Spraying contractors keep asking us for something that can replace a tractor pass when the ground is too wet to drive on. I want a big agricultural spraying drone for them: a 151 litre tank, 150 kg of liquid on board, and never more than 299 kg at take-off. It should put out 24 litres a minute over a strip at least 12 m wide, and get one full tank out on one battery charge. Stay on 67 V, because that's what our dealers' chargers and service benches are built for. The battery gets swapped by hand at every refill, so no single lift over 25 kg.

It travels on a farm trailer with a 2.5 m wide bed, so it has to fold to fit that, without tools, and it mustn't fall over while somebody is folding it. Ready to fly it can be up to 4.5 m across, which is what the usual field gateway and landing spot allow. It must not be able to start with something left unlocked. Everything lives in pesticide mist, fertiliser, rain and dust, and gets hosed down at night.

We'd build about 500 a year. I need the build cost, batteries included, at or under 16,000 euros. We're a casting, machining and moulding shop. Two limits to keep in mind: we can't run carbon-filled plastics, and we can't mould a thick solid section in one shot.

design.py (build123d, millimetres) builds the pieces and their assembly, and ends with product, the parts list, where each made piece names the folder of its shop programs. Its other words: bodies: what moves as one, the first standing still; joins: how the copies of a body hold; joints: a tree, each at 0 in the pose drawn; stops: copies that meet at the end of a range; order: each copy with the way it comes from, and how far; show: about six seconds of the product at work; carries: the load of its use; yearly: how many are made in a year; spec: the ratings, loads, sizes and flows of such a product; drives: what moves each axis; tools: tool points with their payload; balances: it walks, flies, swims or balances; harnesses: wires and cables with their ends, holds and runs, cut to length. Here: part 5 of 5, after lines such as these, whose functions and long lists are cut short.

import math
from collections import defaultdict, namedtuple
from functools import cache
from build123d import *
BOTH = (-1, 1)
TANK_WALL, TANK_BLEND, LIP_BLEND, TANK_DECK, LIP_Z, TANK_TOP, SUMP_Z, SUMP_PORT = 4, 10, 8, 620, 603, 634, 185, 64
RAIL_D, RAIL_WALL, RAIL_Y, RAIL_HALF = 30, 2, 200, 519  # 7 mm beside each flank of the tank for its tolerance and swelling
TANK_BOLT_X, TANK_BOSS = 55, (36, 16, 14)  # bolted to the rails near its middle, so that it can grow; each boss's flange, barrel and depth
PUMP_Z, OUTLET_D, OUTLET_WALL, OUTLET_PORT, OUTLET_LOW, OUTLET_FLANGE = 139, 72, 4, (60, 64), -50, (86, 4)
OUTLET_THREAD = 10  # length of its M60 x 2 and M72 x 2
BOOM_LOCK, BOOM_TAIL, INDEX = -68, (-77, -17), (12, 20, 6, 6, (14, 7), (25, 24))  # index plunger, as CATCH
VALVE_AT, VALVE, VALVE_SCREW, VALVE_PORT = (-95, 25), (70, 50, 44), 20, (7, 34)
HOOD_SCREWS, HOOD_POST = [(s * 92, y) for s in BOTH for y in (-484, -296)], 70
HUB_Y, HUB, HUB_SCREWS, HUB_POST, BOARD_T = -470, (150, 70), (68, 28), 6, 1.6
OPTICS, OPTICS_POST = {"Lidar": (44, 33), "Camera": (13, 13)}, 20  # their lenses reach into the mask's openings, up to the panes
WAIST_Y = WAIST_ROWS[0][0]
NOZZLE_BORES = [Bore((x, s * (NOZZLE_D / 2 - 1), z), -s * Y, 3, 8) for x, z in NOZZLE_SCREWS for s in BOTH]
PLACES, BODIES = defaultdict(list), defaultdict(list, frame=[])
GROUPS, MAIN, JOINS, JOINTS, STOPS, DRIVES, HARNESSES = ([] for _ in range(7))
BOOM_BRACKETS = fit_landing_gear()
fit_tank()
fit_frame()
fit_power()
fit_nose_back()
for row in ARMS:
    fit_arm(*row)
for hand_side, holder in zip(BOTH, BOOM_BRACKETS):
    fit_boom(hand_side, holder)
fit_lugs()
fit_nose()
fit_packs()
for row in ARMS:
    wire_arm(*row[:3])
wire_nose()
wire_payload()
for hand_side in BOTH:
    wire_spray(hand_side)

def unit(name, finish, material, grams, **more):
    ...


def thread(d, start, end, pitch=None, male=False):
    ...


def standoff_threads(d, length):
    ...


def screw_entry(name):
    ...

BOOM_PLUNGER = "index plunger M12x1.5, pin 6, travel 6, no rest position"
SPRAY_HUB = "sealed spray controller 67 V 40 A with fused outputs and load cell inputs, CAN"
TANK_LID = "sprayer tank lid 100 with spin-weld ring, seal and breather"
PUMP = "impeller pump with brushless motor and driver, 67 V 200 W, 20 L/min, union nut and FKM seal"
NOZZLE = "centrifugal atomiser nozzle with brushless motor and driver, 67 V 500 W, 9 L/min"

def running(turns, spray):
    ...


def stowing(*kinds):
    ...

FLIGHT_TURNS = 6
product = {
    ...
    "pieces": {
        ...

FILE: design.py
        "Camera": unit("FPV camera module, 12 V 3 W", "grey plastic", "aluminium", 50),
        "Terrain radar": unit("radar altimeter module 60 GHz, 0.3 to 30 m, 12 V 2 W, CAN", "#232427 plastic", "PBT", 70),
        "Mast radar": unit("360 degree radar module, 12 V 10 W, CAN", "#232427 plastic", "PBT", 420),
        "RTK antenna": unit("RTK GNSS antenna with M12 stud and SMA socket", "#3a3b3e plastic", "ASA", 60, threads=[thread(12, (0, 0, -11), (0, 0, 0), male=True)]),
        "Antenna nut": {"bought": "ISO4035 M12x1.5"},
        "Deck grommet": unit("rubber grommet for a 26 mm hole in 3 mm sheet", "black rubber", "rubber EPDM", 3),
        "Floor grommet": unit("rubber grommet for a 24 mm hole in 4 mm sheet", "black rubber", "rubber EPDM", 3),
        "Breather": unit("rubber grommet with ePTFE vent membrane, for a 24 mm hole in 4 mm sheet", "black rubber", "rubber EPDM", 4),
        "Blind grommet 22": unit("blind rubber grommet for a 22 mm hole in 4 mm sheet", "black rubber", "rubber EPDM", 3),
        "Blind grommet 13": unit("blind rubber grommet for a 13 mm hole in 4 mm sheet", "black rubber", "rubber EPDM", 1.3),
        "Edge bush": unit("nylon snap bush, a grommet for an 18 mm hole in a 4 mm wall", "#232427 plastic", "PA6", 0.6),
        "Supply fuse": unit("sealed fuse holder with leads and fuse 80 V DC 5 A", "#232427 plastic", "PA6 V0", 35),
        "Payload fuse": unit("sealed fuse holder with leads and fuse 80 V DC 50 A", "#232427 plastic", "PA6 V0", 35),
        "Clinch nut M4": {"bought": "CLINCH M4"},
        "Index plunger": unit(BOOM_PLUNGER, "stainless steel", "stainless steel", 16, threads=[thread(INDEX[0], (0, 0, -1), (0, 0, -INDEX[1]), male=True)]),
        "Index pin": unit(BOOM_PLUNGER, "#232427 plastic", "stainless steel pin with a PA6 knob", 16),
        "Boom stop": unit("spacer sleeve 12 x 8.2 x 17", "stainless steel", "stainless steel 304", 8),
        "Cable clip": unit("rubber-lined P-clip 22 x 12, DIN 3016", "zinc steel", "steel with EPDM lining", 11),
        "Board standoff": unit("hexagon standoff M3 x 6, male-female", "brass", "brass", 1.5, threads=standoff_threads(3, HUB_POST)),
        "Hood standoff": unit("hexagon standoff M4 x 70, male-female", "aluminium", "aluminium", 8, threads=standoff_threads(4, HOOD_POST)),
        "Optics standoff": unit("hexagon standoff M3 x 20, male-female", "brass", "brass", 4.5, threads=standoff_threads(3, OPTICS_POST)),
        "Hood seal": unit("self-adhesive closed-cell EPDM foam tape 4 x 1.5", "black rubber", "foam", 2),
        "Load cell": unit("sealed beam load cell 100 kg with lead", "#202124 paint", "stainless steel", 330),
        "Spray controller": unit(SPRAY_HUB, "#8d9094 paint", "aluminium", 600),
        "Spray heat sink": unit(SPRAY_HUB, "#202124 paint", "aluminium", 250),
        "Tube insert": unit("bond-in threaded tube end M8 for 30 x 2 tube", "aluminium", "aluminium 6061-T6", 28, threads=[thread(8, (0, 0, 0), (0, 0, -22))]),
        "Tank boss": unit("spin-weld boss with blind stainless M8 insert", "#d9dbe0 plastic", "HDPE", 12, threads=[thread(8, (0, 0, RAIL_Y - RAIL_D / 2 - WAIST_Y), (0, 0, 2.5 - TANK_BOSS[2]))]),
        "Filler ring": unit(TANK_LID, "#232427 plastic", "HDPE", 55),
        "Filler cap": unit(TANK_LID, "#232427 plastic", "PP", 55),
        "Drain cap": unit("strainer cap M72 x 2 with 50-mesh basket and FKM seal", "#d9dbe0 plastic", "PP", 70, threads=[thread(OUTLET_D, (0, 0, OUTLET_THREAD - 1), (0, 0, 0), 2)]),
        "Pump": unit(PUMP, "#d9dbe0 plastic", "PP-GF30", 620),
        "Pump band": unit(PUMP, "#d9dbe0 plastic", "PP", 1),
        "Impeller": unit(PUMP, "#232427 plastic", "PPS-GF40", 40),
        "Union nut": unit(PUMP, "#d9dbe0 plastic", "PP", 40, threads=[thread(OUTLET_PORT[0], (0, 0, OUTLET_PORT[1] - OUTLET_THREAD + 1), (0, 0, OUTLET_PORT[1]), 2)]),
        "Valve block": unit("magnetic flow meter with two anti-drip solenoid valves, 12 V, 20 L/min", "#232427 plastic", "PP-GF30", 240, threads=[thread(5, (s * VALVE_SCREW, 0, 0), (s * VALVE_SCREW, 0, 10)) for s in BOTH]),
        "Nozzle": unit(NOZZLE, "#202124 paint", "aluminium", 465, threads=[thread(bore.d, bore.at, bore.along * bore.depth + bore.at) for bore in NOZZLE_BORES]),
        "Nozzle disc": unit(NOZZLE, "#232427 plastic", "acetal (POM)", 30),
        "Blade bush": unit("knurled stainless compression limiter for moulding in, 12.1 x 16 x 17", "stainless steel", "stainless steel 303", 12),
        "Blade washer": unit("steel-backed PTFE thrust washer 12 x 40 x 1.5", "dark grey paint", "stainless steel with PTFE lining", 12),
        "Blade spring": unit("stainless disc spring 25 x 12.2 x 0.7 to DIN 2093 C, drawn as fitted", "stainless steel", "stainless spring steel", 2),
        "Boom washer": {"bought": "NYLON M8"},
        "Bus washer": unit("conical spring washer M8 to DIN 6796, drawn as fitted", "zinc steel", "spring steel", 3),
        "Lock nut M6": {"bought": "ISO7040 M6"},
        "Lock nut M8": {"bought": "ISO7040 M8"},
        **{name: screw_entry(name) for name in PLACES if " screw " in name},  # those in tapped holes have a thread-locking patch
    },
    "bodies": BODIES,
    "joins": JOINS,
    "joints": sorted(JOINTS, key=lambda joint: (joint["on"] != "frame") + ("rotor" in joint["on"])),
    "stops": STOPS,
    "drives": DRIVES,
    "tools": [{"on": "Tank-1", "at": [0, 0, 430], "payload_kg": 150}],
    "balances": True,  # it flies
    "harnesses": HARNESSES,
    "order": GROUPS + MAIN,
    "show": [{"light": True, "seconds": 0.3}, {"move": running(FLIGHT_TURNS, 10), "seconds": 3.2, "steady": True}, {"move": stowing("rotor", "catch"), "seconds": 0.7},
             {"move": stowing("blade", "lever", "lock"), "seconds": 0.6}, {"move": stowing("jaw"), "seconds": 0.3},
             {"move": stowing("front left arm", "front right arm", "boom"), "seconds": 0.9}, {"move": stowing("rear left arm", "rear right arm"), "seconds": 0.8}],
    "carries": [{"on": ["Tank-1"], "newtons": 1480}],
    "spec": {"grams": 162000,  # pieces and wiring added up, with both packs and an empty tank
             "volts": 67,
             "loads": [{"on": f"Motor mount-{k}", "newtons": 735, "way": [0, 0, 1]} for k in (1, 3)],  # a quarter of the take-off weight
             "flows": [{"of": "water", "bar": 0.05, "in": [0, 0, SUMP_Z + 20], "out": [s * (OUTLET_PORT[1] + 10), 0, PUMP_Z], "bore": 32} for s in BOTH]},
}
